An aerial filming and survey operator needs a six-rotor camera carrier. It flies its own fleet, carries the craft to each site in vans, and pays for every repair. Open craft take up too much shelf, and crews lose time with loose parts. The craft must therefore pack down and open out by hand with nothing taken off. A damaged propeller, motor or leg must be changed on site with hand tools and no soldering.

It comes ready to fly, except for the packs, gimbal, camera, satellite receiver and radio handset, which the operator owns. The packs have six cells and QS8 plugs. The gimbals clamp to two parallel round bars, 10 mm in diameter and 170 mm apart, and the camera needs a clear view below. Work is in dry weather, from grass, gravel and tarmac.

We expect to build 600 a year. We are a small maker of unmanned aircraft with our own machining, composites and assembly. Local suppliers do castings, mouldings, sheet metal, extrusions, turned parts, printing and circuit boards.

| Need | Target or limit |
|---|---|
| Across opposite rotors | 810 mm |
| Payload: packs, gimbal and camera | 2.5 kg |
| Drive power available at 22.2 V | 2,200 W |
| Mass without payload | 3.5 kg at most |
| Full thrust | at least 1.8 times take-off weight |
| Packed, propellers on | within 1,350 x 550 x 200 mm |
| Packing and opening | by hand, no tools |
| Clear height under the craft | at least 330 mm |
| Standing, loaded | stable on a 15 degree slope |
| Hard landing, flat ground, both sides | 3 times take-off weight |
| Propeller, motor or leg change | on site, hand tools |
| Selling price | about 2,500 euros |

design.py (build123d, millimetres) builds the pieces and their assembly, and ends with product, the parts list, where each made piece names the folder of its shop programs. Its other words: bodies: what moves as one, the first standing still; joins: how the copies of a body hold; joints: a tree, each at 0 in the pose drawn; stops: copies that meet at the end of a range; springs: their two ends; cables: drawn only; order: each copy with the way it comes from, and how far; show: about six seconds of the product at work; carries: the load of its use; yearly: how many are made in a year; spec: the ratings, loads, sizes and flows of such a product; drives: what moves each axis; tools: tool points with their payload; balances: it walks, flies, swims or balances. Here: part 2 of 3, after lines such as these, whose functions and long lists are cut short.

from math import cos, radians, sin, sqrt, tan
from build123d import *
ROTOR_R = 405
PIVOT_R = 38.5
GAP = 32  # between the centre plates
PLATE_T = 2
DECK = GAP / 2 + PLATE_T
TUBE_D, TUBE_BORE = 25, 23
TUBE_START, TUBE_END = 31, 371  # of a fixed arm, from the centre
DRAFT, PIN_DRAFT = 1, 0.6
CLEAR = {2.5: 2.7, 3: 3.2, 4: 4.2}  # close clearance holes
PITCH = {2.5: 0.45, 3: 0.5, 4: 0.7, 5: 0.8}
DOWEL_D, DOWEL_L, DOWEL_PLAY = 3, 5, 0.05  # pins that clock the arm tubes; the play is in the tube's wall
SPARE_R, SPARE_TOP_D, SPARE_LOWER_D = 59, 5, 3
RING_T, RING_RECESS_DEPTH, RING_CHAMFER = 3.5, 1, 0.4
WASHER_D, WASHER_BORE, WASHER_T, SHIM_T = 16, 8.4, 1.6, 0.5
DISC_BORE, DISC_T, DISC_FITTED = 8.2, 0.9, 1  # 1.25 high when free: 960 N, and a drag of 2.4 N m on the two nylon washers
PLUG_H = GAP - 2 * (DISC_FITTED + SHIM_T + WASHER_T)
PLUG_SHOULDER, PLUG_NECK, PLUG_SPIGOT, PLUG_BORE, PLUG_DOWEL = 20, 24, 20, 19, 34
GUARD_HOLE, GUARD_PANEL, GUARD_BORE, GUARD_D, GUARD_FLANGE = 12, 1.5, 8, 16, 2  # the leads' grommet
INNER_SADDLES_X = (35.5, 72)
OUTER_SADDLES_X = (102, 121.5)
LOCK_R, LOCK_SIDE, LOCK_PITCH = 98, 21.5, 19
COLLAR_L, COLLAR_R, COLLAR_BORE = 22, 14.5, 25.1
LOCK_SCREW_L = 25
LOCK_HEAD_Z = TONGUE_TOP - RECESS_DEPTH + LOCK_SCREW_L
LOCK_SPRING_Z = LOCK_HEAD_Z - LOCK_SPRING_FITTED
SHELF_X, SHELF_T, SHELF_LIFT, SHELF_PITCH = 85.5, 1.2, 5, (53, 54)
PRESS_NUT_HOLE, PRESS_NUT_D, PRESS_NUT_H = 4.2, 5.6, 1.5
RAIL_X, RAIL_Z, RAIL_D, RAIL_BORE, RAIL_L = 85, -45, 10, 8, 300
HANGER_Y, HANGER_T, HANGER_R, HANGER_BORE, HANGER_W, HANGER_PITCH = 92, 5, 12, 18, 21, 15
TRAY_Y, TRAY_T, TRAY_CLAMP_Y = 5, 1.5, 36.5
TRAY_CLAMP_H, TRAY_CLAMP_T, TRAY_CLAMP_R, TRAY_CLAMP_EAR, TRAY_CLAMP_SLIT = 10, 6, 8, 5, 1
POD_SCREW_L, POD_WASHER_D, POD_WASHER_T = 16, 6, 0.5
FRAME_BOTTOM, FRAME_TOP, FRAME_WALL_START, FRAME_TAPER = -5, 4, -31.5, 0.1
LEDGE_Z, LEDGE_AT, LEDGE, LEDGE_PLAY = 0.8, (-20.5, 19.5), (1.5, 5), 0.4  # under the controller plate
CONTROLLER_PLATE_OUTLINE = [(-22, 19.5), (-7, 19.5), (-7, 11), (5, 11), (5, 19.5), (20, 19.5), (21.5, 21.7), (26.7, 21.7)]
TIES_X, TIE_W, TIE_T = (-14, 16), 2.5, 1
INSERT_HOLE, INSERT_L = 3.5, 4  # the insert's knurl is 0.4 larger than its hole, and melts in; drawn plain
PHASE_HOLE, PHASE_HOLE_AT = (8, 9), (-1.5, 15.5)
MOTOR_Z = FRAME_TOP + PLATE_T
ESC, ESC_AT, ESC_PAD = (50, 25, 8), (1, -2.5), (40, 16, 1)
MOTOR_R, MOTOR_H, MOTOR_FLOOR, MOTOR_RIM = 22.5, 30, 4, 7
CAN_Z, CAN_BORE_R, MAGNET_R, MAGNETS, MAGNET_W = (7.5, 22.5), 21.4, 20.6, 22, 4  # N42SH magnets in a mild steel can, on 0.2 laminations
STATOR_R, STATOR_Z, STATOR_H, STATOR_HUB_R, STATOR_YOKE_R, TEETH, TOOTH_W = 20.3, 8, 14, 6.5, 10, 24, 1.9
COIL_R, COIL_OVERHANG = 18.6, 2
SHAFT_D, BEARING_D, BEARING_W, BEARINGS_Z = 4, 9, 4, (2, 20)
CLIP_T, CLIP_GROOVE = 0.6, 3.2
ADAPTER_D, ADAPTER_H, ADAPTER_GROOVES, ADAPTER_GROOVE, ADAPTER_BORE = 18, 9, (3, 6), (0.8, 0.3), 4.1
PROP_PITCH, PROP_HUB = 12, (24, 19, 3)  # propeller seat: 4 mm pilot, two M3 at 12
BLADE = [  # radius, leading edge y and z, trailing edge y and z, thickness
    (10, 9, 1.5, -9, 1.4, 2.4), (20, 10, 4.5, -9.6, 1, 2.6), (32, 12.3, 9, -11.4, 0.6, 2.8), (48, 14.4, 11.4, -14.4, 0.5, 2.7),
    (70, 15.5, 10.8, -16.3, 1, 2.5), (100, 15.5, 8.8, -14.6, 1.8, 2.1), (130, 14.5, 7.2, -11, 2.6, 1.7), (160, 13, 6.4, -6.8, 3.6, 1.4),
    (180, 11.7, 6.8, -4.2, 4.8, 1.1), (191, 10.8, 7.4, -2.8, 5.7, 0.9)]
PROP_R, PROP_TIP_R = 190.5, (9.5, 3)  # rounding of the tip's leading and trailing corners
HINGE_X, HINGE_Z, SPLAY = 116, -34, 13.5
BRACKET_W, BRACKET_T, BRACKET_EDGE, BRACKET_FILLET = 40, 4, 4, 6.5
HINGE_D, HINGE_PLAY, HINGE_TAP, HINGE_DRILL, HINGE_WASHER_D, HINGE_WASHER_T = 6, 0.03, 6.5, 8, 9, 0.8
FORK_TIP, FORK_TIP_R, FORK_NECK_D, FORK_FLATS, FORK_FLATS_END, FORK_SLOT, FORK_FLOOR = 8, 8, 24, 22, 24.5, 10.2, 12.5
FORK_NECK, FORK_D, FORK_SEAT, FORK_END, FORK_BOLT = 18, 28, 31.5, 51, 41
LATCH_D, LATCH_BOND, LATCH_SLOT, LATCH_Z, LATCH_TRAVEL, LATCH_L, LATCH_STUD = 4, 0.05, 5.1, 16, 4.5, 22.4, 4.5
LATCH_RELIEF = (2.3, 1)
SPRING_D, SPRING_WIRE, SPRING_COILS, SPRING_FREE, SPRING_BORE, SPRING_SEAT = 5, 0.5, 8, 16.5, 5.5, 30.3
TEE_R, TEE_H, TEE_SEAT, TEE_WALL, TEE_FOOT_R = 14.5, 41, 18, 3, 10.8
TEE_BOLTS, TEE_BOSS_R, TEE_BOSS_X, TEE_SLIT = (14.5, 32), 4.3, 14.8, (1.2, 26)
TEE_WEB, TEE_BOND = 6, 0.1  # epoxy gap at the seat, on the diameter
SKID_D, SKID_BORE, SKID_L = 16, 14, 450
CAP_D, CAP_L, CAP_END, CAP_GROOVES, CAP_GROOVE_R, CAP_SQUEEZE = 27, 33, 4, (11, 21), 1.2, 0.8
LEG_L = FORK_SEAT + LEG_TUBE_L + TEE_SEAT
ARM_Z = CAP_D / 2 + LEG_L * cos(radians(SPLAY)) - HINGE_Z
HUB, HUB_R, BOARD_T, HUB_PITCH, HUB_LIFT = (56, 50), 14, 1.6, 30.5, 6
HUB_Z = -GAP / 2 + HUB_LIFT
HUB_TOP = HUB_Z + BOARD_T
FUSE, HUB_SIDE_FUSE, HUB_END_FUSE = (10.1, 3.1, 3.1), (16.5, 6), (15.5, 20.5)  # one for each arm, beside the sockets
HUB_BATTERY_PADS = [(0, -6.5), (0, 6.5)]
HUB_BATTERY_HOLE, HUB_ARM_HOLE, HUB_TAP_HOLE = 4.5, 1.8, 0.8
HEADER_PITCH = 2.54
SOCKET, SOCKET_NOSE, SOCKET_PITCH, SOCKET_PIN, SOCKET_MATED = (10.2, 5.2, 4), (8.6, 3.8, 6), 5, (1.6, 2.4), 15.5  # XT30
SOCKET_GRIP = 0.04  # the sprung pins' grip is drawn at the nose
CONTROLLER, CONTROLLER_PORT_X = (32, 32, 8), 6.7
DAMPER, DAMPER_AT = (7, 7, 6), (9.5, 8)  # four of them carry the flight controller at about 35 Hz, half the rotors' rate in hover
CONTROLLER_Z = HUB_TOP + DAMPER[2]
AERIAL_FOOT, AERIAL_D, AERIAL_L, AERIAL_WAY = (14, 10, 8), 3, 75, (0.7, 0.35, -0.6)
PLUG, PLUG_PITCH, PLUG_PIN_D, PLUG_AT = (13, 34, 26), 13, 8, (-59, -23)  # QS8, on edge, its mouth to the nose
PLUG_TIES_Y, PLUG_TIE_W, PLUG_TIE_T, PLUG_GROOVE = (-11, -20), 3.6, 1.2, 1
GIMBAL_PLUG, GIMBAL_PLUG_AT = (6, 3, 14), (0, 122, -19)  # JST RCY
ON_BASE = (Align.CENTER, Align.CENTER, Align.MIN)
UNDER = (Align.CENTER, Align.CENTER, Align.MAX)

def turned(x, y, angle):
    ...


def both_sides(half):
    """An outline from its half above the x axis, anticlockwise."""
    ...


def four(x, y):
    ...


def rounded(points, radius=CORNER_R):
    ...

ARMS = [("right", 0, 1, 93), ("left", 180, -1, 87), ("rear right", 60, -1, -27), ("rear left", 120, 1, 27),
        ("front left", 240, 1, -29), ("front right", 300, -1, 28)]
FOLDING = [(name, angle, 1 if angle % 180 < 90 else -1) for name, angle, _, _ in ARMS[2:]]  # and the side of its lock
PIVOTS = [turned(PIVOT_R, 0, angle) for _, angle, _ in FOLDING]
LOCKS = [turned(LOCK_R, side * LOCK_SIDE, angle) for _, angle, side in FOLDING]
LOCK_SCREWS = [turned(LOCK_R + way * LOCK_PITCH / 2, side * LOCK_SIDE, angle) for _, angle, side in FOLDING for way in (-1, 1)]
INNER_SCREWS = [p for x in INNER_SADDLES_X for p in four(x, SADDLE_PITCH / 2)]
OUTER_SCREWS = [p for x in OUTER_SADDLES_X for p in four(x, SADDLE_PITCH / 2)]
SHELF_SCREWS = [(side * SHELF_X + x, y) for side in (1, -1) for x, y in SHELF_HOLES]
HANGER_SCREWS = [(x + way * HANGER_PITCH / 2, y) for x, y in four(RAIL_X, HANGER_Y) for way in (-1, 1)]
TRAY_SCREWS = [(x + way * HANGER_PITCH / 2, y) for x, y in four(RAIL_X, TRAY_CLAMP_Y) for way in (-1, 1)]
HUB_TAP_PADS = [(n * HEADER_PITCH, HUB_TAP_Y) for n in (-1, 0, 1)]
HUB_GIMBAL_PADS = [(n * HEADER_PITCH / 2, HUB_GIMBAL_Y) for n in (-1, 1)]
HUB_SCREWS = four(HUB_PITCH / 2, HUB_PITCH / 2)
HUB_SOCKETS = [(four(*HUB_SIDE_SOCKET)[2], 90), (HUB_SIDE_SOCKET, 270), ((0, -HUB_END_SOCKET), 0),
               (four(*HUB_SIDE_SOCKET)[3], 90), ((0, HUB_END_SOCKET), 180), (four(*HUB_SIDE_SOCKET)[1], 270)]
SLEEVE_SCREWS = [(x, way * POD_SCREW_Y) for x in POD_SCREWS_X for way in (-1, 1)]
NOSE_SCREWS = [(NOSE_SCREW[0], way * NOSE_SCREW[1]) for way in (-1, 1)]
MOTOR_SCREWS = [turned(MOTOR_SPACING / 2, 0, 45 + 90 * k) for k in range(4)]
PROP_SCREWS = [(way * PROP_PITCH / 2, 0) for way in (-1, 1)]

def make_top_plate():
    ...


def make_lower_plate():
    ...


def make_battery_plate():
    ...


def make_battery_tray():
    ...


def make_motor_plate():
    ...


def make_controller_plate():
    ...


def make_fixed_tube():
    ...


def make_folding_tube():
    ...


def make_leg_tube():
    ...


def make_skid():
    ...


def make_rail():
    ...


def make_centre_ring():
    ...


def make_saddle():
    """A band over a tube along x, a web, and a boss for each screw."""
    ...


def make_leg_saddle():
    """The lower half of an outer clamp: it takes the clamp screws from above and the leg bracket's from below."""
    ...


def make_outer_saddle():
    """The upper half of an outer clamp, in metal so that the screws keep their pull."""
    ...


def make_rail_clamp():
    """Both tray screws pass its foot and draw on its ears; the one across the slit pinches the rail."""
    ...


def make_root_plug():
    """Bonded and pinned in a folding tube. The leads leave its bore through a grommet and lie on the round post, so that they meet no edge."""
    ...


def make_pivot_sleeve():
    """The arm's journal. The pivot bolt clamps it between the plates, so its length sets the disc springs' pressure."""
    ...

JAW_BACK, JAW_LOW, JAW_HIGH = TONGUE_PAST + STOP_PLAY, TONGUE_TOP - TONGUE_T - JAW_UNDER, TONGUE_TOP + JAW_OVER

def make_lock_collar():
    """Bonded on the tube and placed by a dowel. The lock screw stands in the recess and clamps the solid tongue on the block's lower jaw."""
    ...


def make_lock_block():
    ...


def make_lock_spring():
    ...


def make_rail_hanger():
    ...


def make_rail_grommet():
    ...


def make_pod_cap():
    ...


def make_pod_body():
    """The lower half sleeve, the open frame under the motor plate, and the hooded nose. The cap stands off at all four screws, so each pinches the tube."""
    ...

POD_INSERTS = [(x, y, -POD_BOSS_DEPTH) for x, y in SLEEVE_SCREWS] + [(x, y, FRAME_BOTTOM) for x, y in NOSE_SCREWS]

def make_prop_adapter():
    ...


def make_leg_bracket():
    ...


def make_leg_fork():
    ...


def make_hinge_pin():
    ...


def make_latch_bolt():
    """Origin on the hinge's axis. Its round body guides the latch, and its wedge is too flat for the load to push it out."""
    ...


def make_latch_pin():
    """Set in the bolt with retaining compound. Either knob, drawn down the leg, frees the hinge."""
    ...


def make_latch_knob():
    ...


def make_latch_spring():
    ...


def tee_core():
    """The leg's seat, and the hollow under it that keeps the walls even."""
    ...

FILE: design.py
def make_tee():
    """Origin on the skid's axis, which runs along y; the lower bolt draws the slit shut on the skid, then the leg is bonded in and cross-bolted."""
    with BuildPart() as tee:
        with BuildSketch(Plane.XZ):
            with BuildLine():
                flank = turned(TEE_FOOT_R, 0, -10)
                ThreePointArc((-flank[0], flank[1]), (0, -TEE_FOOT_R), flank)
                Polyline(flank, (TEE_R + 0.5, TEE_SEAT + TEE_WALL), (TEE_R + 0.5, TEE_H), (-TEE_R - 0.5, TEE_H),
                         (-TEE_R - 0.5, TEE_SEAT + TEE_WALL), (-flank[0], flank[1]))
            make_face()
        extrude(amount=2 * TEE_R, both=True)
        Cylinder(TEE_R, 3 * TEE_H, mode=Mode.INTERSECT)
        for way in (1, -1):
            with BuildSketch(Plane.YZ.offset(way * TEE_BOSS_X)):
                with Locations(*[(0, z) for z in TEE_BOLTS]):
                    Circle(TEE_BOSS_R - 0.5)
            extrude(amount=2 * TEE_WALL, dir=(-way, 0, 0), taper=-5 * DRAFT)
        add(tee_core(), mode=Mode.SUBTRACT)
        with BuildSketch():  # web round the lower bolt
            Rectangle(2 * TEE_FOOT_R - 1, TEE_WEB)
        with BuildSketch(Plane.XY.offset(TEE_SEAT)):
            Rectangle(TUBE_D, TEE_WEB - 0.6)
        loft(ruled=True)
        with Locations(Plane.XZ):
            Hole(SKID_D / 2)
        Box(TEE_SLIT[0], 3 * TEE_R, TEE_SLIT[1], align=ON_BASE, mode=Mode.SUBTRACT)
        with BuildSketch(Plane.YZ):
            with Locations(*[(0, z) for z in TEE_BOLTS]):
                Circle(CLEAR[3] / 2)
        extrude(amount=TEE_BOSS_X, both=True, taper=-PIN_DRAFT, mode=Mode.SUBTRACT)
    return tee.part


def make_skid_cap():
    with BuildPart() as cap:
        Cylinder(CAP_D / 2, CAP_L, align=ON_BASE)
        fillet(cap.edges().sort_by(Axis.Z)[-1], 5)
        fillet(cap.edges().sort_by(Axis.Z)[0], 2.5)
        with Locations(*[(0, 0, z) for z in CAP_GROOVES]):
            Torus(CAP_D / 2 + 0.2, CAP_GROOVE_R, mode=Mode.SUBTRACT)
        Cylinder((SKID_D - CAP_SQUEEZE) / 2, CAP_L - CAP_END, align=ON_BASE, mode=Mode.SUBTRACT)
    return cap.part


def hub_pads(i):
    """Plus and minus of an arm's socket."""
    (x, y), angle = HUB_SOCKETS[i]
    return [(x + dx, y + dy) for dx, dy in (turned(way * SOCKET_PITCH / 2, 0, angle) for way in (1, -1))]


def make_power_hub():
    with BuildPart() as board:
        with BuildSketch():
            RectangleRounded(*HUB, HUB_R)
        extrude(amount=BOARD_T)
        for d, places in ((CLEAR[3], HUB_SCREWS), (HUB_BATTERY_HOLE, HUB_BATTERY_PADS), (HUB_TAP_HOLE, HUB_TAP_PADS + HUB_GIMBAL_PADS),
                          (HUB_ARM_HOLE, [pad for i in range(len(ARMS)) for pad in hub_pads(i)])):
            with Locations(*places):
                Hole(d / 2)
    return board.part


# ---- Bought units: the motor, piece by piece
BEARING_TOP = BEARINGS_Z[1] + BEARING_W


def make_motor_base():
    with BuildPart() as base:
        with BuildSketch(Plane.XZ):
            Polygon((0, 0), (MOTOR_R - 1.5, 0), (MOTOR_R - 0.5, 1), (MOTOR_R - 0.5, MOTOR_FLOOR - 0.8), (MOTOR_R - 1.5, MOTOR_FLOOR),
                    (MOTOR_R, MOTOR_FLOOR + 1), (MOTOR_R, MOTOR_RIM), (MAGNET_R, MOTOR_RIM), (MAGNET_R - 1, MOTOR_FLOOR), (STATOR_HUB_R + 1.5, MOTOR_FLOOR),
                    (STATOR_HUB_R + 1.5, STATOR_Z), (STATOR_HUB_R, STATOR_Z), (STATOR_HUB_R, BEARING_TOP), (0, BEARING_TOP), align=None)
        revolve(axis=Axis.Z)
        with PolarLocations(PHASE_HOLE_AT[1] - 0.5, 4):  # air windows; the phase leads leave through one
            Box(PHASE_HOLE[1], 11, 2 * MOTOR_RIM, mode=Mode.SUBTRACT)
        with PolarLocations(MOTOR_R, 4):
            Box(9, 11, 2 * MOTOR_FLOOR - 2, mode=Mode.SUBTRACT)
        with Locations(*MOTOR_SCREWS):
            Hole(3 / 2)
        Hole(BEARING_D / 2 - 0.7)
        Cylinder(BEARING_D / 2, BEARINGS_Z[0] + BEARING_W, align=ON_BASE, mode=Mode.SUBTRACT)
        with Locations((0, 0, BEARING_TOP)):
            Hole(BEARING_D / 2, BEARING_W)
    return base.part


def make_motor_stator():
    with BuildPart() as stator:
        with BuildSketch(Plane.XY.offset(STATOR_Z)):
            Circle(STATOR_R)
            Circle(COIL_R + 0.5, mode=Mode.SUBTRACT)
            with PolarLocations(STATOR_R, TEETH, 180 / TEETH):
                Rectangle(4, 1.2, mode=Mode.SUBTRACT)
            with PolarLocations(0, TEETH):
                Rectangle(STATOR_R - 0.5, TOOTH_W, align=(Align.MIN, Align.CENTER))
            Circle(STATOR_YOKE_R)
            Circle(STATOR_HUB_R, mode=Mode.SUBTRACT)
        extrude(amount=STATOR_H)
    return stator.part


def make_motor_winding():
    with BuildPart() as winding:
        with BuildSketch(Plane.XY.offset(STATOR_Z - COIL_OVERHANG)):
            Circle(COIL_R)
            Circle(STATOR_YOKE_R + 0.3, mode=Mode.SUBTRACT)
            with PolarLocations(COIL_R, TEETH, 180 / TEETH):
                Rectangle(COIL_R * 0.7, 0.6, mode=Mode.SUBTRACT)
        extrude(amount=STATOR_H + 2 * COIL_OVERHANG)
        with BuildSketch(Plane.XY.offset(STATOR_Z)):
            with PolarLocations(0, TEETH):
                Rectangle(STATOR_R, TOOTH_W, align=(Align.MIN, Align.CENTER))
        extrude(amount=STATOR_H, mode=Mode.SUBTRACT)
    return winding.part


def make_motor_magnet_ring():
    with BuildPart() as ring:
        with BuildSketch(Plane.XY.offset(CAN_Z[0])):
            Circle(MOTOR_R)
            Circle(CAN_BORE_R, mode=Mode.SUBTRACT)
        extrude(amount=CAN_Z[1] - CAN_Z[0])
        with BuildSketch(Plane.XY.offset(STATOR_Z)):
            with PolarLocations(MAGNET_R, MAGNETS):
                Rectangle(CAN_BORE_R - MAGNET_R + 0.2, MAGNET_W, align=(Align.MIN, Align.CENTER))
        extrude(amount=STATOR_H)
    return ring.part


def make_motor_bell():
    rim, under = CAN_Z[1], BEARING_TOP + 1
    with BuildPart() as bell:
        with BuildSketch(Plane.XZ):
            Polygon((SHAFT_D / 2, BEARING_TOP), (SHAFT_D / 2 + 0.8, BEARING_TOP), (SHAFT_D / 2 + 0.8, under), (MAGNET_R, under), (MAGNET_R, rim),
                    (MOTOR_R, rim), (MOTOR_R, rim + 2.2), (MOTOR_R - 1.5, rim + 3.8), (ADAPTER_D / 2 + 1, MOTOR_H), (SHAFT_D / 2, MOTOR_H), align=None)
        revolve(axis=Axis.Z)
        with BuildSketch(Plane.XY.offset(under)):  # air windows between six spokes
            with PolarLocations(0, 6, 30):
                add(rounded(both_sides([(ADAPTER_D / 2 + 1.5, 3.5), (MAGNET_R - 1.5, 8.5)]), 2))
        extrude(amount=MOTOR_H, mode=Mode.SUBTRACT)
        with Locations(*PROP_SCREWS):
            Hole(3 / 2)
    return bell.part


def make_motor_shaft():
    with BuildPart() as shaft:
        with Locations((0, 0, 0.5)):
            Cylinder(SHAFT_D / 2, MOTOR_H + ADAPTER_H + PROP_HUB[2] - 0.5, align=ON_BASE)
        with Locations((0, 0, BEARINGS_Z[0])):
            Cylinder(SHAFT_D / 2, CLIP_T, align=UNDER, mode=Mode.SUBTRACT)
            Cylinder(CLIP_GROOVE / 2, CLIP_T, align=UNDER)
    return shaft.part


def ring(bore, outside, height):
    with BuildPart() as plain:
        Cylinder(outside / 2, height, align=ON_BASE)
        Hole(bore / 2)
    return plain.part


def make_motor_clip():
    with BuildPart() as clip:
        add(ring(CLIP_GROOVE, 7, CLIP_T))
        Box(7, CLIP_GROOVE - 0.5, 3 * CLIP_T, align=(Align.MIN, Align.CENTER, Align.CENTER), mode=Mode.SUBTRACT)
    return clip.part


def propeller(hand):
    """hand 1 turns anticlockwise, seen from above."""
    with BuildPart(mode=Mode.PRIVATE) as blade:
        for r, lead_y, lead_z, trail_y, trail_z, thick in BLADE:
            lead, trail = Vector(hand * lead_y, lead_z), Vector(hand * trail_y, trail_z)
            camber = 0.04 * (lead - trail).length * min(1, r / 40 - 0.25)
            skin = lambda way: [lead + (trail - lead) * t + Vector(0, 4 * t * (1 - t) * camber + way * thick * share / 2)
                                for t, share in ((0, 0), (0.08, 0.65), (0.3, 1), (0.65, 0.75), (1, 0))]
            with BuildSketch(Plane.YZ.offset(r)):
                with BuildLine():
                    Spline(*skin(1))
                    Spline(*skin(-1))
                make_face()
        loft()
        with BuildSketch() as tip:
            _, lead_y, _, trail_y, _, _ = BLADE[-1]
            Polygon((0, hand * (trail_y - PROP_R / 4)), (PROP_R, hand * trail_y), (PROP_R, hand * lead_y), (0, hand * (lead_y + PROP_R / 8)), align=None)
            for y, radius in zip((lead_y, trail_y), PROP_TIP_R):
                fillet(tip.vertices().sort_by_distance((PROP_R, hand * y, 0))[0], radius)
        extrude(amount=MOTOR_H, both=True, mode=Mode.INTERSECT)
    with BuildPart() as prop:
        with BuildSketch():
            RectangleRounded(*PROP_HUB[:2], 3)
        extrude(amount=PROP_HUB[2])
        with PolarLocations(0, 2):
            add(blade.part)
        Hole(ADAPTER_BORE / 2)
        with Locations(*PROP_SCREWS):
            Hole(CLEAR[3] / 2)
    return prop.part


def make_speed_controller():
    """A board in shrink sleeve; its two capacitors lie at the inner end."""
    with BuildPart() as controller:
        Box(*ESC, align=UNDER)
        fillet(controller.edges().filter_by(Axis.X), 2.5)
        with Locations((12 - ESC[0] / 2, 0, -ESC[2])):
            Cylinder(1.5, 2 * ESC[1], rotation=(90, 0, 0), mode=Mode.SUBTRACT)
    return controller.part


def make_foam_tape():
    with BuildPart() as tape:
        Box(*ESC_PAD, align=UNDER)
    return tape.part


ESC_TOP = LEDGE_Z - ESC_PAD[2]
CONTROLLER_PLATE_TOP = LEDGE_Z + SHELF_T


def make_cable_tie():
    """Closed round the controller plate, the speed controller and the phase leads."""
    side, low, top = CONTROLLER_PLATE_OUTLINE[0][1], ESC_TOP - ESC[2], CONTROLLER_PLATE_TOP
    with BuildPart() as tie:
        with BuildSketch(Plane.YZ):
            inside = Polygon((side, top), (-side, top), (-side, LEDGE_Z), (ESC_AT[1] - ESC[1] / 2 - 1, low + 1.5), (ESC_AT[1] - ESC[1] / 2 + 1, low),
                             (side - 2, low), (side, FRAME_BOTTOM), align=None)
            offset(amount=TIE_T)
            add(inside, mode=Mode.SUBTRACT)
        extrude(amount=TIE_W / 2, both=True)
        with Locations((0, side - 1.5, low + 0.5)):
            Box(4.7, 4.5, 4, align=UNDER)
    return tie.part


def make_flight_controller():
    """A cased unit: two sockets for the throttle leads behind, one for the supply and one for GNSS and compass in front."""
    wide, long, high = CONTROLLER
    with BuildPart() as controller:
        with BuildSketch():
            RectangleRounded(wide, long, 3)
        extrude(amount=high)
        chamfer(controller.edges().group_by(Axis.Z)[-1], 0.6)
        with Locations(*four(CONTROLLER_PORT_X, long / 2)):
            Box(HEADER_PITCH, 2, 3 * HEADER_PITCH, align=ON_BASE)
    return controller.part


def make_damper():
    with BuildPart() as damper:
        Box(*DAMPER, align=ON_BASE)
    return damper.part


def make_arm_fuse():
    """Soldered flat on the board."""
    with BuildPart() as fuse:
        Box(*FUSE, align=ON_BASE)
    return fuse.part


def make_aerial():
    """Its foot hangs under z = 0."""
    high = AERIAL_FOOT[2]
    with BuildPart() as aerial:
        with BuildSketch():
            RectangleRounded(*AERIAL_FOOT[:2], 2)
        extrude(amount=-high)
        for side in (1, -1):
            with BuildSketch(Plane((side * AERIAL_FOOT[0] / 3, 0, -high * 0.6), z_dir=(side * AERIAL_WAY[0], *AERIAL_WAY[1:]))):
                Circle(AERIAL_D / 2)
            extrude(amount=AERIAL_L)
        Hole(2.5 / 2)
    return aerial.part


def keyed(long, wide):
    """A plug's section, bevelled at its minus end."""
    with BuildSketch(mode=Mode.PRIVATE) as section:
        Rectangle(long, wide)
        chamfer(section.vertices().group_by(Axis.X)[0], wide / 4)
    return section.sketch


def make_arm_socket():
    """XT30, upright on the board."""
    with BuildPart() as socket:
        extrude(keyed(*SOCKET[:2]), amount=SOCKET[2])
        extrude(keyed(*SOCKET_NOSE[:2]), amount=SOCKET[2] + SOCKET_NOSE[2])
        with GridLocations(SOCKET_PITCH, 0, 2, 1):
            Cylinder(SOCKET_PIN[0] / 2, SOCKET_PIN[1], align=UNDER)
    return socket.part


def make_arm_plug():
    with BuildPart() as plug:
        extrude(keyed(*SOCKET[:2]), amount=SOCKET_MATED - SOCKET[2])
        extrude(keyed(*[size - SOCKET_GRIP for size in SOCKET_NOSE[:2]]), amount=SOCKET_NOSE[2], mode=Mode.SUBTRACT)
    return plug.part


def make_battery_plug():
    """It hangs under z = 0. Two ties lie in its waist and take the pull of unplugging."""
    thick, long, high = PLUG
    waist, waist_y = abs(PLUG_TIES_Y[0] - PLUG_TIES_Y[1]) + PLUG_TIE_W, sum(PLUG_TIES_Y) / 2 - PLUG_AT[1]
    with BuildPart() as plug:
        Box(*PLUG, align=UNDER)
        chamfer(plug.edges().filter_by(Axis.Y).group_by(Axis.Z)[0], 2)
        with BuildSketch(Plane.XZ.offset(-waist_y)):
            Rectangle(thick, high, align=(Align.CENTER, Align.MAX))
            Rectangle(thick - 2 * PLUG_GROOVE, high - PLUG_GROOVE, align=(Align.CENTER, Align.MAX), mode=Mode.SUBTRACT)
        extrude(amount=waist / 2, both=True, mode=Mode.SUBTRACT)
        with BuildSketch(Plane.XZ.offset(long / 2)):
            with Locations((0, -high / 2)):
                RectangleRounded(thick - 2.4, high - 2.4, 3)
                with GridLocations(0, PLUG_PITCH, 1, 2):
                    Circle(PLUG_PIN_D / 2, mode=Mode.SUBTRACT)
        extrude(amount=-long / 2 + 2, mode=Mode.SUBTRACT)
    return plug.part


def make_plug_tie():
    """Closed through the lower plate and round the battery plug's waist; z = 0 is the plate's underside."""
    wide, low = PLUG[0] - 2 * PLUG_GROOVE, PLUG_GROOVE - PLUG[2]
    with BuildPart() as tie:
        with BuildSketch(Plane.XZ):
            with Locations((0, (PLATE_T + low) / 2)):
                inside = Rectangle(wide, PLATE_T - low)
            offset(amount=PLUG_TIE_T)
            add(inside, mode=Mode.SUBTRACT)
        extrude(amount=PLUG_TIE_W / 2, both=True)
        with Locations((0, 0, low - PLUG_GROOVE)):
            Box(6.4, 6.2, 4.6, align=UNDER)
    return tie.part


def make_gimbal_plug():
    wide, thick, long = GIMBAL_PLUG
    with BuildPart() as plug:
        Box(*GIMBAL_PLUG, align=ON_BASE)
        chamfer(plug.edges().filter_by(Axis.Z).group_by(Axis.Y)[-1], thick / 4)
        with Locations(*[(x, 0, long) for x, _ in HUB_GIMBAL_PADS]):
            Box(wide / 5, wide / 5, long / 2, align=UNDER, mode=Mode.SUBTRACT)
    return plug.part


# ---- Standard parts
def socket_head(screw, key, top, depth):
    with BuildPart() as finished:
        add(screw)
        with BuildSketch(Plane.XY.offset(top)):
            RegularPolygon(key / 2, 6, major_radius=False)
        extrude(amount=-depth, mode=Mode.SUBTRACT)
    return finished.part


def cap_screw(d, length):
    """ISO 4762"""
    head, key = {2.5: (4.5, 2), 3: (5.5, 2.5), 4: (7, 3)}[d]
    with BuildPart() as screw:
        Cylinder(head / 2, d, align=ON_BASE)
        chamfer(screw.edges().sort_by(Axis.Z)[-1], d / 10)
        Cylinder(d / 2, length, align=UNDER)
    return socket_head(screw.part, key, d, d * 0.55)


def button_screw(d, length):
    """ISO 7380"""
    head, high, key = {2.5: (4.7, 1.4, 1.5), 3: (5.7, 1.65, 2), 4: (7.6, 2.2, 2.5)}[d]
    with BuildPart() as screw:
        with BuildSketch(Plane.XZ):
            with BuildLine():
                Polyline((key * 0.65, high), (0, high), (0, -length), (d / 2, -length), (d / 2, 0), (head / 2, 0), (head / 2, high * 0.2))
                RadiusArc((key * 0.65, high), (head / 2, high * 0.2), head * 0.55)
            make_face()
        revolve(axis=Axis.Z)
    return socket_head(screw.part, key, high, high * 0.65)


def make_washer_screw():
    """A socket cap screw with a captive washer, whose underside is z = 0."""
    with BuildPart() as screw:
        with Locations((0, 0, POD_WASHER_T)):
            add(cap_screw(2.5, POD_SCREW_L))
        Cylinder(POD_WASHER_D / 2, POD_WASHER_T, align=ON_BASE)
    return screw.part


def hexagon_nut(d, flats, height):
    with BuildPart() as nut:
        with BuildSketch():
            RegularPolygon(flats / 2, 6, major_radius=False)
        extrude(amount=height)
        Hole(d / 2)
    return nut.part


def lock_nut(d):
    """ISO 10511"""
    flats, hexagon, height, foot, top = {2.5: (5, 2, 2.75, 4.7, 4), 3: (5.5, 2.4, 4, 5.2, 4.4)}[d]
    with BuildPart() as nut:
        add(hexagon_nut(d, flats, hexagon))
        with Locations((0, 0, hexagon)):
            Cone(foot / 2, top / 2, height - hexagon, align=ON_BASE)
        Hole(d / 2)
    return nut.part


def make_flange_nut():
    with BuildPart() as nut:
        Cone(4.9, 4.2, 1.2, align=ON_BASE)
        add(hexagon_nut(4, 7, 3.8))
        Cylinder(3.3, 5, align=ON_BASE)
        Hole(4 / 2)
    return nut.part


def make_press_nut():
    with BuildPart() as nut:
        Cylinder(PRESS_NUT_D / 2, PRESS_NUT_H, align=ON_BASE)
        Cylinder(PRESS_NUT_HOLE / 2, PRESS_NUT_H, align=UNDER)  # its knurl, 4.7 across, broaches the hole; drawn plain
        Hole(3 / 2)
    return nut.part


def make_insert():
    with BuildPart() as insert:
        Cylinder(INSERT_HOLE / 2, INSERT_L, align=UNDER)
        Hole(2.5 / 2)
    return insert.part


def make_dowel():
    """ISO 2338"""
    with BuildPart() as dowel:
        Cylinder(DOWEL_D / 2, DOWEL_L, align=ON_BASE)
        chamfer(dowel.edges().filter_by(GeomType.CIRCLE), 0.3)
    return dowel.part


def make_disc_spring():
    """DIN 2093, as pressed; its outer edge stands on z = 0."""
    with BuildPart() as disc:
        with BuildSketch(Plane.XZ):
            Polygon((WASHER_D / 2, 0), (WASHER_D / 2, DISC_T), (DISC_BORE / 2, DISC_FITTED), (DISC_BORE / 2, DISC_FITTED - DISC_T), align=None)
        revolve(axis=Axis.Z)
    return disc.part


def make_lead_grommet():
    """Its panel stands on z = 0."""
    with BuildPart() as grommet:
        with Locations((0, 0, -GUARD_FLANGE / 2), (0, 0, GUARD_PANEL + GUARD_FLANGE / 2)):
            Cylinder(GUARD_D / 2, GUARD_FLANGE)
        fillet(grommet.edges().filter_by(GeomType.CIRCLE), 0.4 * GUARD_FLANGE)
        Cylinder(GUARD_HOLE / 2, GUARD_PANEL, align=ON_BASE)
        Hole(GUARD_BORE / 2)
        fillet(grommet.edges(Select.LAST).filter_by(GeomType.CIRCLE), 0.2 * GUARD_FLANGE)
    return grommet.part


STANDOFF_STUD, STANDOFF_DEPTH = 6, 4.5


def make_hub_standoff():
    with BuildPart() as standoff:
        with BuildSketch():
            RegularPolygon(5.5 / 2, 6, major_radius=False)
        extrude(amount=HUB_LIFT)
        Cylinder(3 / 2, STANDOFF_STUD, align=UNDER)
        with Locations((0, 0, HUB_LIFT)):
            Hole(3 / 2, STANDOFF_DEPTH)
    return standoff.part


def make_wing_screw():
    """DIN 316, M5"""
    span, high, boss, nose, deep, wing = 26, 13, 11, 8, 6.5, 2.3
    with BuildPart() as screw:
        Cylinder(5 / 2, LOCK_SCREW_L, align=UNDER)
        chamfer(screw.edges().sort_by(Axis.Z)[0], 0.6)
        Cone(boss / 2, nose / 2, deep, align=ON_BASE)
        for side in (-1, 1):
            with BuildSketch(Plane.XZ):
                with Locations((side * (span / 2 - 0.3 * high), 0.7 * high)):
                    Circle(0.3 * high)
                with Locations((side * nose * 0.38, 0.5 * deep)):
                    Circle(0.36 * deep)
                make_hull()
            extrude(amount=wing / 2, both=True)
    return screw.part


# ---- Places
BODY = Pos(0, 0, ARM_Z)
FLIP = Rot(180, 0, 0)
ARM_AT = [BODY * Rot(0, 0, angle) for _, angle, _, _ in ARMS]
POD_AT = [arm * Pos(ROTOR_R, 0, 0) for arm in ARM_AT]
MOTOR_AT = [pod * Pos(0, 0, MOTOR_Z) for pod in POD_AT]
ROTOR_AT = [motor * Rot(0, 0, blades - angle) for motor, (_, angle, _, blades) in zip(MOTOR_AT, ARMS)]
ADAPTER_AT = [rotor * Pos(0, 0, MOTOR_H) for rotor in ROTOR_AT]
PROP_AT = [adapter * Pos(0, 0, ADAPTER_H) for adapter in ADAPTER_AT]
PLUG_AT_ROOT = [arm * Pos(PIVOT_R, 0, 0) for arm in ARM_AT[2:]]
ROOT_PLUG_AT = [root * (Rot() if side > 0 else FLIP) for root, (_, _, side) in zip(PLUG_AT_ROOT, FOLDING)]  # open to the lock's side
PIVOT_ENDS = [root * end for end in (FLIP, Rot()) for root in PLUG_AT_ROOT]  # lower, then upper
COLLAR_AT = [arm * Pos(LOCK_R, 0, 0) * Rot(0, 0, 90 - 90 * side) for arm, (_, _, side) in zip(ARM_AT[2:], FOLDING)]
BLOCK_AT = [collar * Pos(0, LOCK_SIDE, 0) for collar in COLLAR_AT]
WING_ANGLES = (85, 30, 0, 100)
BRACKET_AT = [arm * Pos(HINGE_X, 0, HINGE_Z) for arm in ARM_AT[:2]]
LEG_AT = [bracket * Rot(0, -SPLAY, 0) for bracket in BRACKET_AT]
TEE_AT = [leg * Pos(0, 0, -LEG_L) for leg in LEG_AT]
ANTICLOCKWISE = [i for i, arm in enumerate(ARMS) if arm[2] > 0]
CLOCKWISE = [i for i, arm in enumerate(ARMS) if arm[2] < 0]
BLACK = 4  # the first four pods and motors are black, the front two red and orange
TRAY_Z = RAIL_Z - TRAY_CLAMP_H - TRAY_T
SOCKET_AT = [BODY * Location((x, y, HUB_TOP), angle) for (x, y), angle in HUB_SOCKETS]
FUSE_AT = [BODY * Location((x, y, HUB_TOP), angle) for places, angle in ((four(*HUB_SIDE_FUSE), 90), (four(*HUB_END_FUSE)[::3], 0)) for x, y in places]
AERIAL_AT = (0, SPARE_R)
SIDEWAYS = [Rot(90, 0, 0), Rot(-90, 0, 0)]
CAP_AT = [[tee * Rot(90 * way * side, 0, 0) * Pos(0, 0, SKID_L / 2 + CAP_END - CAP_L) for tee, side in zip(TEE_AT, (1, -1))] for way in (1, -1)]


def at(points, z, frame=BODY):
    return [frame * Pos(x, y, z) for x, y in points]


def on_each(frames, points, z):
    return [place for frame in frames for place in at(points, z, frame)]


if __name__ == "__main__":
    saddle, rail_clamp, root_plug, pivot_sleeve = make_saddle(), make_rail_clamp(), make_root_plug(), make_pivot_sleeve()
    fixed_tube, folding_tube, leg_tube, skid, rail = make_fixed_tube(), make_folding_tube(), make_leg_tube(), make_skid(), make_rail()
    collar, block, wing_screw, battery_plate = make_lock_collar(), make_lock_block(), make_wing_screw(), make_battery_plate()
    leg_saddle, outer_saddle, controller_plate = make_leg_saddle(), make_outer_saddle(), make_controller_plate()
    lock_spring, dowel, disc_spring, lead_grommet = make_lock_spring(), make_dowel(), make_disc_spring(), make_lead_grommet()
    standoff, damper, arm_socket, arm_plug, plug_tie = make_hub_standoff(), make_damper(), make_arm_socket(), make_arm_plug(), make_plug_tie()
    arm_fuse = make_arm_fuse()
    hanger, grommet, skid_cap, tee = make_rail_hanger(), make_rail_grommet(), make_skid_cap(), make_tee()
    pod_body, pod_cap, motor_plate, adapter = make_pod_body(), make_pod_cap(), make_motor_plate(), make_prop_adapter()
    bracket, fork, hinge_pin = make_leg_bracket(), make_leg_fork(), make_hinge_pin()
    latch_bolt, latch_pin, latch_knob, latch_spring = make_latch_bolt(), make_latch_pin(), make_latch_knob(), make_latch_spring()
    motor_base, stator, winding, magnet_ring = make_motor_base(), make_motor_stator(), make_motor_winding(), make_motor_magnet_ring()
    bell, shaft, clip = make_motor_bell(), make_motor_shaft(), make_motor_clip()
    outer_ring, inner_ring = ring(5.7, BEARING_D, BEARING_W), ring(SHAFT_D, 5.6, BEARING_W)
    left_prop, right_prop = propeller(1), propeller(-1)
    controller, tape, tie, insert = make_speed_controller(), make_foam_tape(), make_cable_tie(), make_insert()
    flange_nut, press_nut, washer = make_flange_nut(), make_press_nut(), ring(WASHER_BORE, WASHER_D, WASHER_T)
    plate_spacer, shim = ring(CLEAR[3], 6, SHELF_LIFT), ring(DISC_BORE, WASHER_D, SHIM_T)
    washer_screw, hinge_washer = make_washer_screw(), ring(CLEAR[3], HINGE_WASHER_D, HINGE_WASHER_T)
    nose_spacer = ring(CLEAR[2.5], 5, FRAME_TOP - CONTROLLER_PLATE_TOP)
    clamp_nut, tee_nut, nut = lock_nut(2.5), lock_nut(3), hexagon_nut(3, 5.5, 2.4)
    short_screw, clamp_screw, pod_screw, outer_screw = cap_screw(2.5, 8), cap_screw(2.5, 40), cap_screw(2.5, POD_SCREW_L), cap_screw(2.5, 25)
    plate_screw, pivot_bolt, bracket_screw, tray_screw = cap_screw(3, 10), cap_screw(4, 45), cap_screw(2.5, 10), button_screw(2.5, 16)
    nose_screw, motor_screw, prop_screw = button_screw(2.5, 10), button_screw(3, 6), button_screw(3, 16)
    hub_screw, fork_bolt, tee_bolt, hinge_screw = button_screw(3, 5), button_screw(3, 32), button_screw(3, 35), button_screw(3, 6)
    assembly = Compound(children=[
        BODY * Pos(0, 0, -DECK) * make_lower_plate(),  # Lower plate-1
        BODY * Pos(0, 0, GAP / 2) * make_top_plate(),  # Top plate-1
        BODY * Pos(0, 0, DECK) * make_centre_ring(),  # Centre ring-1
        *[arm * Pos(x, 0, 0) * side * saddle for side in (FLIP, Rot()) for arm in ARM_AT[:2] for x in INNER_SADDLES_X],  # Saddle
        *[arm * Pos(x, 0, 0) * Rot(90, 90, 0) * leg_saddle for arm in ARM_AT[:2] for x in OUTER_SADDLES_X],  # Leg saddle
        *[arm * Pos(x, 0, 0) * FLIP * Rot(90, 90, 0) * outer_saddle for arm in ARM_AT[:2] for x in OUTER_SADDLES_X],  # Outer saddle

        *[arm * Pos(OUTER_SADDLES_X[0], 0, -GAP / 2) * dowel for arm in ARM_AT[:2]],  # Saddle dowel
        *[arm * Pos(TUBE_START, 0, 0) * fixed_tube for arm in ARM_AT[:2]],  # Fixed tube
        *[place * FLIP * clamp_screw for place in at(INNER_SCREWS, -DECK)],  # Clamp screw
        *[place * outer_screw for place in at(OUTER_SCREWS[:4], GAP / 2) + at(OUTER_SCREWS[4:], DECK)],  # Outer clamp screw
        *[place * clamp_nut for place in at(INNER_SCREWS, DECK)],  # Clamp nut
        *[place * root_plug for place in ROOT_PLUG_AT],  # Root plug
        *[root * Pos(PLUG_SHOULDER, 0, 0) * Rot(0, 90, 0) * lead_grommet for root in PLUG_AT_ROOT],  # Lead grommet
        *[root * Pos(PLUG_DOWEL, 0, TUBE_D / 2 - DOWEL_L) * dowel for root in PLUG_AT_ROOT],  # Plug dowel
        *[root * Pos(PLUG_NECK, 0, 0) * folding_tube for root in PLUG_AT_ROOT],  # Folding tube
        *[root * pivot_sleeve for root in PLUG_AT_ROOT],  # Pivot sleeve
        *[end * Pos(0, 0, PLUG_H / 2) * washer for end in PIVOT_ENDS],  # Thrust washer
        *[end * Pos(0, 0, PLUG_H / 2 + WASHER_T) * shim for end in PIVOT_ENDS],  # Pivot shim
        *[end * Pos(0, 0, GAP / 2 - DISC_FITTED) * disc_spring for end in PIVOT_ENDS],  # Disc spring
        *[place * pivot_bolt for place in at(PIVOTS, DECK + RING_T)],  # Pivot bolt
        *[place * FLIP * flange_nut for place in at(PIVOTS, -DECK)],  # Pivot nut
        *[place * collar for place in COLLAR_AT],  # Lock collar
        *[place * Pos(0, 0, COLLAR_R - 0.1 - DOWEL_L) * dowel for place in COLLAR_AT],  # Collar dowel
        *[place * block for place in BLOCK_AT],  # Lock block
        *[place * short_screw for place in [p * FLIP for p in at(LOCK_SCREWS, -DECK)] + at(LOCK_SCREWS, DECK)],  # Block screw
        *[place * Rot(0, 0, angle) * wing_screw for place, angle in zip(at(LOCKS, LOCK_HEAD_Z), WING_ANGLES)],  # Lock screw
        *[place * lock_spring for place in at(LOCKS, LOCK_SPRING_Z)],  # Lock spring
        *[place * FLIP * press_nut for place in at(SHELF_SCREWS, GAP / 2)],  # Press nut
        *[place * plate_spacer for place in at(SHELF_SCREWS, DECK)],  # Plate spacer
        *[arm * Pos(SHELF_X, 0, DECK + SHELF_LIFT) * battery_plate for arm in ARM_AT[:2]],  # Battery plate
        *[place * plate_screw for place in at(SHELF_SCREWS, DECK + SHELF_LIFT + SHELF_T)],  # Plate screw
        *[place * standoff for place in at(HUB_SCREWS, -GAP / 2)],  # Hub standoff
        *[place * FLIP * nut for place in at(HUB_SCREWS, -DECK)],  # Standoff nut
        BODY * Pos(0, 0, HUB_Z) * make_power_hub(),  # Power hub-1
        *[place * hub_screw for place in at(HUB_SCREWS, HUB_TOP)],  # Hub screw
        *[place * arm_socket for place in SOCKET_AT],  # Arm socket
        *[place * arm_fuse for place in FUSE_AT],  # Arm fuse
        *[place * Pos(0, 0, SOCKET[2]) * arm_plug for place in SOCKET_AT],  # Arm plug
        *[place * damper for place in at(four(*DAMPER_AT), HUB_TOP)],  # Damping pad
        BODY * Pos(0, 0, CONTROLLER_Z) * make_flight_controller(),  # Flight controller-1
        BODY * Pos(*AERIAL_AT, -DECK) * make_aerial(),  # Aerial-1
        BODY * Pos(*AERIAL_AT, -GAP / 2) * short_screw,  # Aerial screw-1
        BODY * Pos(*PLUG_AT, -DECK) * make_battery_plug(),  # Battery plug-1
        *[BODY * Pos(PLUG_AT[0], y, -DECK) * plug_tie for y in PLUG_TIES_Y],  # Plug tie
        BODY * Pos(*GIMBAL_PLUG_AT) * make_gimbal_plug(),  # Gimbal plug-1
        *[place * SIDEWAYS[0] * hanger for place in at(four(RAIL_X, HANGER_Y), RAIL_Z)],  # Rail hanger
        *[place * SIDEWAYS[0] * grommet for place in at(four(RAIL_X, HANGER_Y), RAIL_Z)],  # Rail grommet
        *[place * short_screw for place in at(HANGER_SCREWS, -GAP / 2)],  # Hanger screw
        *[BODY * Pos(side * RAIL_X, -RAIL_L / 2, RAIL_Z) * Rot(0, 0, 90) * rail for side in (1, -1)],  # Rail
        BODY * Pos(0, TRAY_Y, TRAY_Z) * make_battery_tray(),  # Battery tray-1
        *[Pos(0, TRAY_Y, 0) * place * SIDEWAYS[0] * rail_clamp for place in at(four(RAIL_X, TRAY_CLAMP_Y), RAIL_Z)],  # Rail clamp
        *[Pos(0, TRAY_Y, 0) * place * FLIP * tray_screw for place in at(TRAY_SCREWS, TRAY_Z)],  # Tray screw
        *[place * bracket for place in BRACKET_AT],  # Leg bracket
        *[place * FLIP * bracket_screw for place in at(OUTER_SCREWS, -DECK - BRACKET_T)],  # Bracket screw
        *[leg * fork for leg in LEG_AT],  # Leg fork
        *[leg * SIDEWAYS[0] * hinge_pin for leg in LEG_AT],  # Hinge pin
        *[leg * side * Pos(0, 0, FORK_FLATS / 2) * hinge_washer for leg in LEG_AT for side in SIDEWAYS],  # Hinge washer
        *[leg * side * Pos(0, 0, FORK_FLATS / 2 + HINGE_WASHER_T) * hinge_screw for leg in LEG_AT for side in SIDEWAYS],  # Hinge screw
        *[leg * latch_bolt for leg in LEG_AT],  # Latch bolt
        *[leg * Pos(0, 0, -LATCH_Z) * SIDEWAYS[0] * latch_pin for leg in LEG_AT],  # Latch pin
        *[leg * Pos(0, 0, -LATCH_Z) * side * Pos(0, 0, LATCH_L / 2) * latch_knob for leg in LEG_AT for side in SIDEWAYS],  # Latch knob
        *[leg * Pos(0, 0, -SPRING_SEAT) * latch_spring for leg in LEG_AT],  # Latch spring
        *[leg * Pos(0, 0, -FORK_SEAT) * Rot(0, 90, 0) * leg_tube for leg in LEG_AT],  # Leg tube
        *[leg * Pos(FORK_D / 2, 0, -FORK_BOLT) * Rot(0, 90, 0) * fork_bolt for leg in LEG_AT],  # Fork bolt
        *[leg * Pos(-FORK_D / 2, 0, -FORK_BOLT) * Rot(0, -90, 0) * nut for leg in LEG_AT],  # Fork nut
        *[place * tee for place in TEE_AT],  # Tee
        *[place * Pos(-TEE_BOSS_X, 0, z) * Rot(0, -90, 0) * tee_bolt for place in TEE_AT for z in TEE_BOLTS],  # Tee bolt
        *[place * Pos(TEE_BOSS_X, 0, z) * Rot(0, 90, 0) * tee_nut for place in TEE_AT for z in TEE_BOLTS],  # Tee nut
        *[place * Pos(0, -SKID_L / 2, 0) * Rot(0, 0, 90) * skid for place in TEE_AT],  # Skid
        *[place * skid_cap for place in CAP_AT[0]],  # Front skid cap
        *[place * skid_cap for place in CAP_AT[1]],  # Rear skid cap
        *[pod * pod_body for pod in POD_AT[:BLACK]],  # Pod body
        *[pod * pod_body for pod in POD_AT[BLACK:]],  # Front pod body
        *[pod * pod_cap for pod in POD_AT[:BLACK]],  # Pod cap
        *[pod * pod_cap for pod in POD_AT[BLACK:]],  # Front pod cap
        *[pod * Pos(*place) * FLIP * insert for pod in POD_AT for place in POD_INSERTS],  # Insert
        *[pod * Pos(0, 0, FRAME_TOP) * motor_plate for pod in POD_AT],  # Motor plate
        *[place * washer_screw for place in on_each(POD_AT, SLEEVE_SCREWS[:2], MOTOR_Z - POD_WASHER_T)],  # Cap screw
        *[place * pod_screw for place in on_each(POD_AT, SLEEVE_SCREWS[2:], MOTOR_Z)],  # Pod screw
        *[place * nose_screw for place in on_each(POD_AT, NOSE_SCREWS, MOTOR_Z)],  # Nose screw
        *[place * FLIP * motor_screw for place in on_each(POD_AT, MOTOR_SCREWS, FRAME_TOP)],  # Motor screw
        *[pod * Pos(0, 0, LEDGE_Z) * controller_plate for pod in POD_AT],  # Controller plate
        *[place * nose_spacer for place in on_each(POD_AT, NOSE_SCREWS, CONTROLLER_PLATE_TOP)],  # Nose spacer
        *[pod * Pos(*ESC_AT, LEDGE_Z) * tape for pod in POD_AT],  # Foam tape
        *[pod * Pos(*ESC_AT, ESC_TOP) * controller for pod in POD_AT],  # Speed controller
        *[pod * Pos(x, 0, 0) * tie for pod in POD_AT for x in TIES_X],  # Cable tie
        *[motor * motor_base for motor in MOTOR_AT[:BLACK]],  # Motor base
        *[motor * motor_base for motor in MOTOR_AT[BLACK:]],  # Front motor base
        *[motor * stator for motor in MOTOR_AT],  # Motor stator
        *[motor * winding for motor in MOTOR_AT],  # Motor winding
        *[motor * Pos(0, 0, z) * outer_ring for motor in MOTOR_AT for z in BEARINGS_Z],  # Motor bearing outer ring
        *[rotor * Pos(0, 0, z) * inner_ring for rotor in ROTOR_AT for z in BEARINGS_Z],  # Motor bearing inner ring
        *[rotor * shaft for rotor in ROTOR_AT],  # Motor shaft
        *[rotor * Pos(0, 0, BEARINGS_Z[0] - CLIP_T) * clip for rotor in ROTOR_AT],  # Motor clip
        *[rotor * magnet_ring for rotor in ROTOR_AT],  # Motor magnet ring
        *[rotor * bell for rotor in ROTOR_AT[:BLACK]],  # Motor bell
        *[rotor * bell for rotor in ROTOR_AT[BLACK:]],  # Front motor bell
        *[ADAPTER_AT[i] * adapter for i in ANTICLOCKWISE],  # Pink adapter
        *[ADAPTER_AT[i] * adapter for i in CLOCKWISE],  # Black adapter
        *[PROP_AT[i] * left_prop for i in ANTICLOCKWISE],  # Anticlockwise propeller
        *[PROP_AT[i] * right_prop for i in CLOCKWISE],  # Clockwise propeller
        *[place * prop_screw for place in on_each(PROP_AT, PROP_SCREWS, PROP_HUB[2])],  # Propeller screw
    ])


# ---- The product
def names(piece, first=1, last=None):
    return [f"{piece}-{n}" for n in range(first, (last or first) + 1)]


def share(piece, index, each=1):
    """The copies of a piece on the arm or leg of that index."""
    return names(piece, index * each + 1, (index + 1) * each)


def coloured(piece, i):
    return f"{piece}-{i + 1}" if i < BLACK else f"Front {piece.lower()}-{i + 1 - BLACK}"


def handed(i, anticlockwise, clockwise):
    return f"{anticlockwise}-{ANTICLOCKWISE.index(i) + 1}" if i in ANTICLOCKWISE else f"{clockwise}-{CLOCKWISE.index(i) + 1}"


def point(frame, *local):
    return [round(v, 3) for v in (frame * Pos(*local)).position]


def way(frame, *local):
    return [round(v, 5) for v in ((frame * Pos(*local)).position - frame.position).normalized()]


def motor_fixed(i):
    return [coloured("Motor base", i), *share("Motor stator", i), *share("Motor winding", i), *share("Motor bearing outer ring", i, 2)]


def motor_turning(i):
    return [coloured("Motor bell", i), *share("Motor magnet ring", i), *share("Motor shaft", i), *share("Motor clip", i), *share("Motor bearing inner ring", i, 2)]


def adapter_of(i):
    return handed(i, "Pink adapter", "Black adapter")


def propeller_of(i):
    return handed(i, "Anticlockwise propeller", "Clockwise propeller")


def tube_of(i):
    return f"Fixed tube-{i + 1}" if i < 2 else f"Folding tube-{i - 1}"


def arm_body(i):
    return "frame" if i < 2 else f"{ARMS[i][0]} arm"


def pod_copies(i):
    counts = {"Insert": 6, "Motor plate": 1, "Cap screw": 2, "Pod screw": 2, "Nose screw": 2, "Motor screw": 4,
              "Controller plate": 1, "Nose spacer": 2, "Foam tape": 1, "Speed controller": 1, "Cable tie": 2}
    return [coloured("Pod body", i), coloured("Pod cap", i), *motor_fixed(i), *[c for piece, n in counts.items() for c in share(piece, i, n)]]


def leg_copies(k):
    counts = {"Leg fork": 1, "Hinge pin": 1, "Hinge washer": 2, "Hinge screw": 2, "Latch spring": 1, "Leg tube": 1, "Fork bolt": 1, "Fork nut": 1,
              "Tee": 1, "Tee bolt": 2, "Tee nut": 2, "Skid": 1, "Front skid cap": 1, "Rear skid cap": 1}
    return [c for piece, n in counts.items() for c in share(piece, k, n)]


def along_arm(i):
    """How far the rotor turns to lay its blades along the arm."""
    _, angle, sense, blades = ARMS[i]
    return sense * (angle - blades) % 180


def tapped(d, places, z0, z1):
    return [{"male": False, "d": d, "pitch": PITCH[d], "from": [x, y, z0], "to": [x, y, z1]} for x, y in places]


LAMINATE, ALUMINIUM, NYLON, STAINLESS = "phenolic laminate", "aluminium 6061-T6", "PA6-GF30", "stainless steel 303"
PIN_STEEL, SPRING_STEEL = "stainless steel 420", "stainless steel 304"
CARBON, BLACK_NYLON, RED_NYLON = "#27282a plastic", "#1d1d1f plastic", "#d2261e plastic"
BLACK_ANODISED, ORANGE_ANODISED, BLACKENED = "black anodised", "#f08a1e anodised", "blackened steel"
RED_LEAD = "#d8231a rubber"
MOTOR = "brushless outrunner motor 4114, 320 KV, shaft 4, 22.2 V 25 A"
UP, DOWN = [0, 0, 1], [0, 0, -1]


def made(folder, material, finish, **more):
    return {"folder": folder, "material": material, "finish": finish, **more}


def bought(name, finish=BLACKENED, **more):
    return {"bought": name, "finish": finish, **more}


pieces = {
    "Lower plate": made("lower_plate", LAMINATE, CARBON),
    "Top plate": made("top_plate", LAMINATE, CARBON),
    "Battery plate": made("battery_plate", LAMINATE, CARBON),
    "Battery tray": made("battery_tray", LAMINATE, CARBON),
    "Motor plate": made("motor_plate", LAMINATE, CARBON),
    "Controller plate": made("controller_plate", LAMINATE, CARBON),
    "Fixed tube": made("fixed_tube", LAMINATE, CARBON),
    "Folding tube": made("folding_tube", LAMINATE, CARBON),
    "Leg tube": made("leg_tube", LAMINATE, CARBON),
    "Skid": made("skid", LAMINATE, CARBON),
    "Rail": made("rail", LAMINATE, CARBON),
    "Centre ring": made("centre_ring", ALUMINIUM, ORANGE_ANODISED),
    "Saddle": made("saddle", NYLON, BLACK_NYLON),
    "Leg saddle": made("leg_saddle", ALUMINIUM, BLACK_ANODISED),
    "Outer saddle": made("outer_saddle", ALUMINIUM, BLACK_ANODISED),
    "Rail clamp": made("rail_clamp", ALUMINIUM, BLACK_ANODISED),
    "Root plug": made("root_plug", ALUMINIUM, BLACK_ANODISED),
    "Pivot sleeve": made("pivot_sleeve", ALUMINIUM, "#55575a anodised"),
    "Lock collar": made("lock_collar", ALUMINIUM, BLACK_ANODISED),
    "Lock block": made("lock_block", ALUMINIUM, BLACK_ANODISED, threads=tapped(5, [(0, 0)], LOCK_SPRING_Z, JAW_HIGH)),
    "Lock spring": made("lock_spring", SPRING_STEEL, "stainless steel"),
    "Rail hanger": made("rail_hanger", ALUMINIUM, BLACK_ANODISED),
    "Rail grommet": made("rail_grommet", "rubber EPDM", "black rubber"),
    "Leg bracket": made("leg_bracket", ALUMINIUM, BLACK_ANODISED),
    "Leg fork": made("leg_fork", ALUMINIUM, BLACK_ANODISED),
    "Hinge pin": made("hinge_pin", PIN_STEEL, "stainless steel"),
    "Latch bolt": made("latch_bolt", PIN_STEEL, "stainless steel"),
    "Latch pin": made("latch_pin", PIN_STEEL, "stainless steel", threads=[
        {"male": True, "d": 3, "pitch": PITCH[3], "from": [0, 0, end * (LATCH_L / 2 + LATCH_RELIEF[1])], "to": [0, 0, end * (LATCH_L / 2 + LATCH_STUD)]} for end in (1, -1)]),
    "Latch knob": made("latch_knob", STAINLESS, "stainless steel", threads=tapped(3, [(0, 0)], 0, LATCH_STUD)),  # set with thread locker
    "Latch spring": made("latch_spring", SPRING_STEEL, "stainless steel"),
    "Tee": made("tee", NYLON, BLACK_NYLON),
    "Front skid cap": made("skid_cap", "rubber EPDM", "#dc1f14 rubber"),
    "Rear skid cap": made("skid_cap", "rubber EPDM", "black rubber"),
    "Pod body": made("pod_body", NYLON, BLACK_NYLON),
    "Front pod body": made("pod_body", NYLON, RED_NYLON),
    "Pod cap": made("pod_cap", NYLON, BLACK_NYLON),
    "Front pod cap": made("pod_cap", NYLON, RED_NYLON),
    "Pink adapter": made("prop_adapter", ALUMINIUM, "#c81e5a anodised"),
    "Black adapter": made("prop_adapter", ALUMINIUM, BLACK_ANODISED),
    "Power hub": made("power_hub", "FR4", "black plastic"),
    **{name: bought(MOTOR, finish, material="aluminium 7075", grams=22, threads=tapped(3, MOTOR_SCREWS, 0, MOTOR_FLOOR))
       for name, finish in (("Motor base", BLACK_ANODISED), ("Front motor base", ORANGE_ANODISED))},
    **{name: bought(MOTOR, finish, material="aluminium 7075", grams=14, threads=tapped(3, PROP_SCREWS, MOTOR_H, BEARING_TOP + 1))
       for name, finish in (("Motor bell", BLACK_ANODISED), ("Front motor bell", ORANGE_ANODISED))},
    "Motor stator": bought(MOTOR, "steel", material="silicon steel", grams=46),
    "Motor winding": bought(MOTOR, "copper", material="copper", grams=26),
    "Motor magnet ring": bought(MOTOR, "black paint", material="steel and neodymium magnets", grams=34),
    "Motor shaft": bought(MOTOR, "steel", material="steel", grams=4),
    "Motor clip": bought(MOTOR, material="spring steel", grams=0.1),
    "Motor bearing outer ring": bought(MOTOR, "steel", material="bearing steel", grams=0.7),
    "Motor bearing inner ring": bought(MOTOR, "steel", material="bearing steel", grams=0.3),
    "Anticlockwise propeller": bought("carbon propeller 15 x 5.5 in, CCW", "#38393b plastic", material="carbon fibre", grams=22),
    "Clockwise propeller": bought("carbon propeller 15 x 5.5 in, CW", "#38393b plastic", material="carbon fibre", grams=22),
    "Speed controller": bought("brushless speed controller 40 A, 22.2 V, opto, with adjustable current limit, sleeved", "black plastic", material="circuit board", grams=27),
    "Flight controller": bought("flight controller 22.2 V 2 W, cased, with gyroscopes, accelerometers, barometer, 2.4 GHz receiver, 5 V regulator and GNSS port",
                                "black plastic", material="circuit board", grams=14),
    "Damping pad": bought("vibration damping pad 7 x 7 x 6, soft polyurethane foam, adhesive on both faces", "black rubber", material="foam", grams=0.1),
    "Aerial": bought("twin 2.4 GHz aerial in a V holder, with coaxial leads", "black plastic", material="pa66", grams=3,
                     threads=tapped(2.5, [(0, 0)], 0, -AERIAL_FOOT[2])),
    "Arm socket": bought("board socket XT30UPB-F, 2 poles, keyed, 22.2 V 20 A", "black plastic", material="pa66", grams=0.9),
    "Arm plug": bought("plug XT30U-M, 2 poles, keyed, 22.2 V 20 A", "black plastic", material="pa66", grams=0.9),
    "Arm fuse": bought("surface-mount fuse 30 A, 32 V DC, 10.1 x 3.1 x 3.1", "white plastic", material="FR4", grams=0.2),
    "Battery plug": bought("anti-spark battery plug QS8, 2 poles, keyed, for 8 AWG, 22.2 V 110 A", "red plastic", material="pa66", grams=20),
    "Plug tie": bought("cable tie 3.6 x 140, nylon, 180 N", "black plastic", material="pa66", grams=0.71, flexible=True),
    "Lead grommet": bought("rubber grommet for a 12 mm hole, 12 x 8, 1.5 mm panel", "black rubber", material="rubber", grams=0.91, flexible=True),
    "Gimbal plug": bought("plug JST RCY, 2 poles, keyed, 22.2 V 3 A", "red plastic", material="pa66", grams=0.3),
    "Foam tape": bought("double-sided foam tape 1 mm", "black rubber", material="foam", grams=0.1),
    "Cable tie": bought("cable tie 2.5 x 160, nylon, 80 N", "black plastic", material="pa66", grams=0.4, flexible=True),
    "Lock screw": bought("wing screw M5 x 25, DIN 316, steel", material="mild steel", grams=9.3,
                         threads=[{"male": True, "d": 5, "pitch": PITCH[5], "from": [0, 0, 0], "to": [0, 0, -LOCK_SCREW_L]}]),
    "Nose spacer": bought("round spacer M2.5 x 2, bore 2.7, outside 5, nylon", "black plastic", material="pa6", grams=0.03),
    "Pivot nut": bought("nylon-insert flange nut M4, aluminium", "#1c9bd0 anodised", material="aluminium", grams=0.5, threads=tapped(4, [(0, 0)], 0, 5)),
    "Thrust washer": bought("NYLON M8", "white plastic"),
    "Pivot shim": bought("shim washer 8 x 16 x 0.5, hardened steel", "steel", material="spring steel", grams=0.58),
    "Disc spring": bought("disc spring DIN 2093 A, 16 x 8.2 x 0.9, 1010 N", material="spring steel 51CrV4", grams=1.05),
    "Hinge washer": bought("large washer ISO7093 M3, 9 x 0.8, brass", "brass", material="brass", grams=0.38),
    "Plate spacer": bought("aluminium round spacer M3 x 5, plain, outside 6", "plain aluminium", material="aluminium", grams=0.27),
    "Hub standoff": bought("brass board standoff M3, 6 high, with a 6 mm stud", "brass", material="brass", grams=1.41, threads=[
        {"male": True, "d": 3, "pitch": PITCH[3], "from": [0, 0, 0], "to": [0, 0, -STANDOFF_STUD]}, *tapped(3, [(0, 0)], HUB_LIFT, HUB_LIFT - STANDOFF_DEPTH)]),
    **{name: bought("ISO2338 3x5", "stainless steel") for name in ("Saddle dowel", "Plug dowel", "Collar dowel")},
    "Insert": bought("INSERT M2.5x4", "brass"),
    "Press nut": bought("broaching nut M3 for laminate, knurled shank for a 4.2 hole", "stainless steel", material="stainless steel", grams=0.3,
                        threads=tapped(3, [(0, 0)], PRESS_NUT_H, -PRESS_NUT_H)),
    "Clamp screw": bought("ISO4762 M2.5x40"),
    "Clamp nut": bought("ISO10511 M2.5", "stainless steel"),
    "Pivot bolt": bought("ISO4762 M4x45", "stainless steel"),
    "Aerial screw": bought("ISO4762 M2.5x8"),
    "Block screw": bought("ISO4762 M2.5x8"),
    "Hanger screw": bought("ISO4762 M2.5x8"),
    "Outer clamp screw": bought("ISO4762 M2.5x25"),
    "Bracket screw": bought("ISO4762 M2.5x10"),
    "Plate screw": bought("ISO4762 M3x10"),
    "Hub screw": bought("ISO7380 M3x5"),
    "Standoff nut": bought("ISO4032 M3"),
    "Tray screw": bought("ISO7380 M2.5x16"),
    "Hinge screw": bought("ISO7380 M3x6"),
    "Fork bolt": bought("ISO7380 M3x32"),
    "Fork nut": bought("ISO4032 M3"),
    "Tee bolt": bought("ISO7380 M3x35"),
    "Tee nut": bought("ISO10511 M3"),
    "Pod screw": bought("ISO4762 M2.5x16"),  # 0.15 N m, which the nylon bears under a washer or the motor plate
    "Cap screw": bought("socket cap screw M2.5 x 16 with captive washer 6 x 0.5, steel", material="alloy steel", grams=0.95,
                        threads=[{"male": True, "d": 2.5, "pitch": PITCH[2.5], "from": [0, 0, 0], "to": [0, 0, POD_WASHER_T - POD_SCREW_L]}]),
    "Nose screw": bought("ISO7380 M2.5x10"),
    "Motor screw": bought("ISO7380 M3x6"),
    "Propeller screw": bought("ISO7380 M3x16"),
}

bodies, joints, stops, springs, drives, joins = {"frame": ["Lower plate-1"]}, [], [], [], [], []
joins += [[c, "Top plate-1", "press"] for c in names("Press nut", 1, 8)]
joins += [[f"Saddle-{n + 1}", f"Fixed tube-{n // 2 % 2 + 1}", "clamp"] for n in range(8)]
joins += [[f"{half} saddle-{n + 1}", f"Fixed tube-{n // 2 + 1}", "clamp"] for half in ("Leg", "Outer") for n in range(4)]
joins += [[f"Saddle dowel-{n}", f"Leg saddle-{2 * n - 1}", "press"] for n in (1, 2)]
joins += [join for n in range(1, 7) for join in ([f"Arm socket-{n}", "Power hub-1", "solder"], [f"Arm plug-{n}", f"Arm socket-{n}", "press"])]
joins += [[c, "Power hub-1", "solder"] for c in names("Arm fuse", 1, 6)]
joins += [[c, other, "glue"] for c in names("Damping pad", 1, 4) for other in ("Power hub-1", "Flight controller-1")]
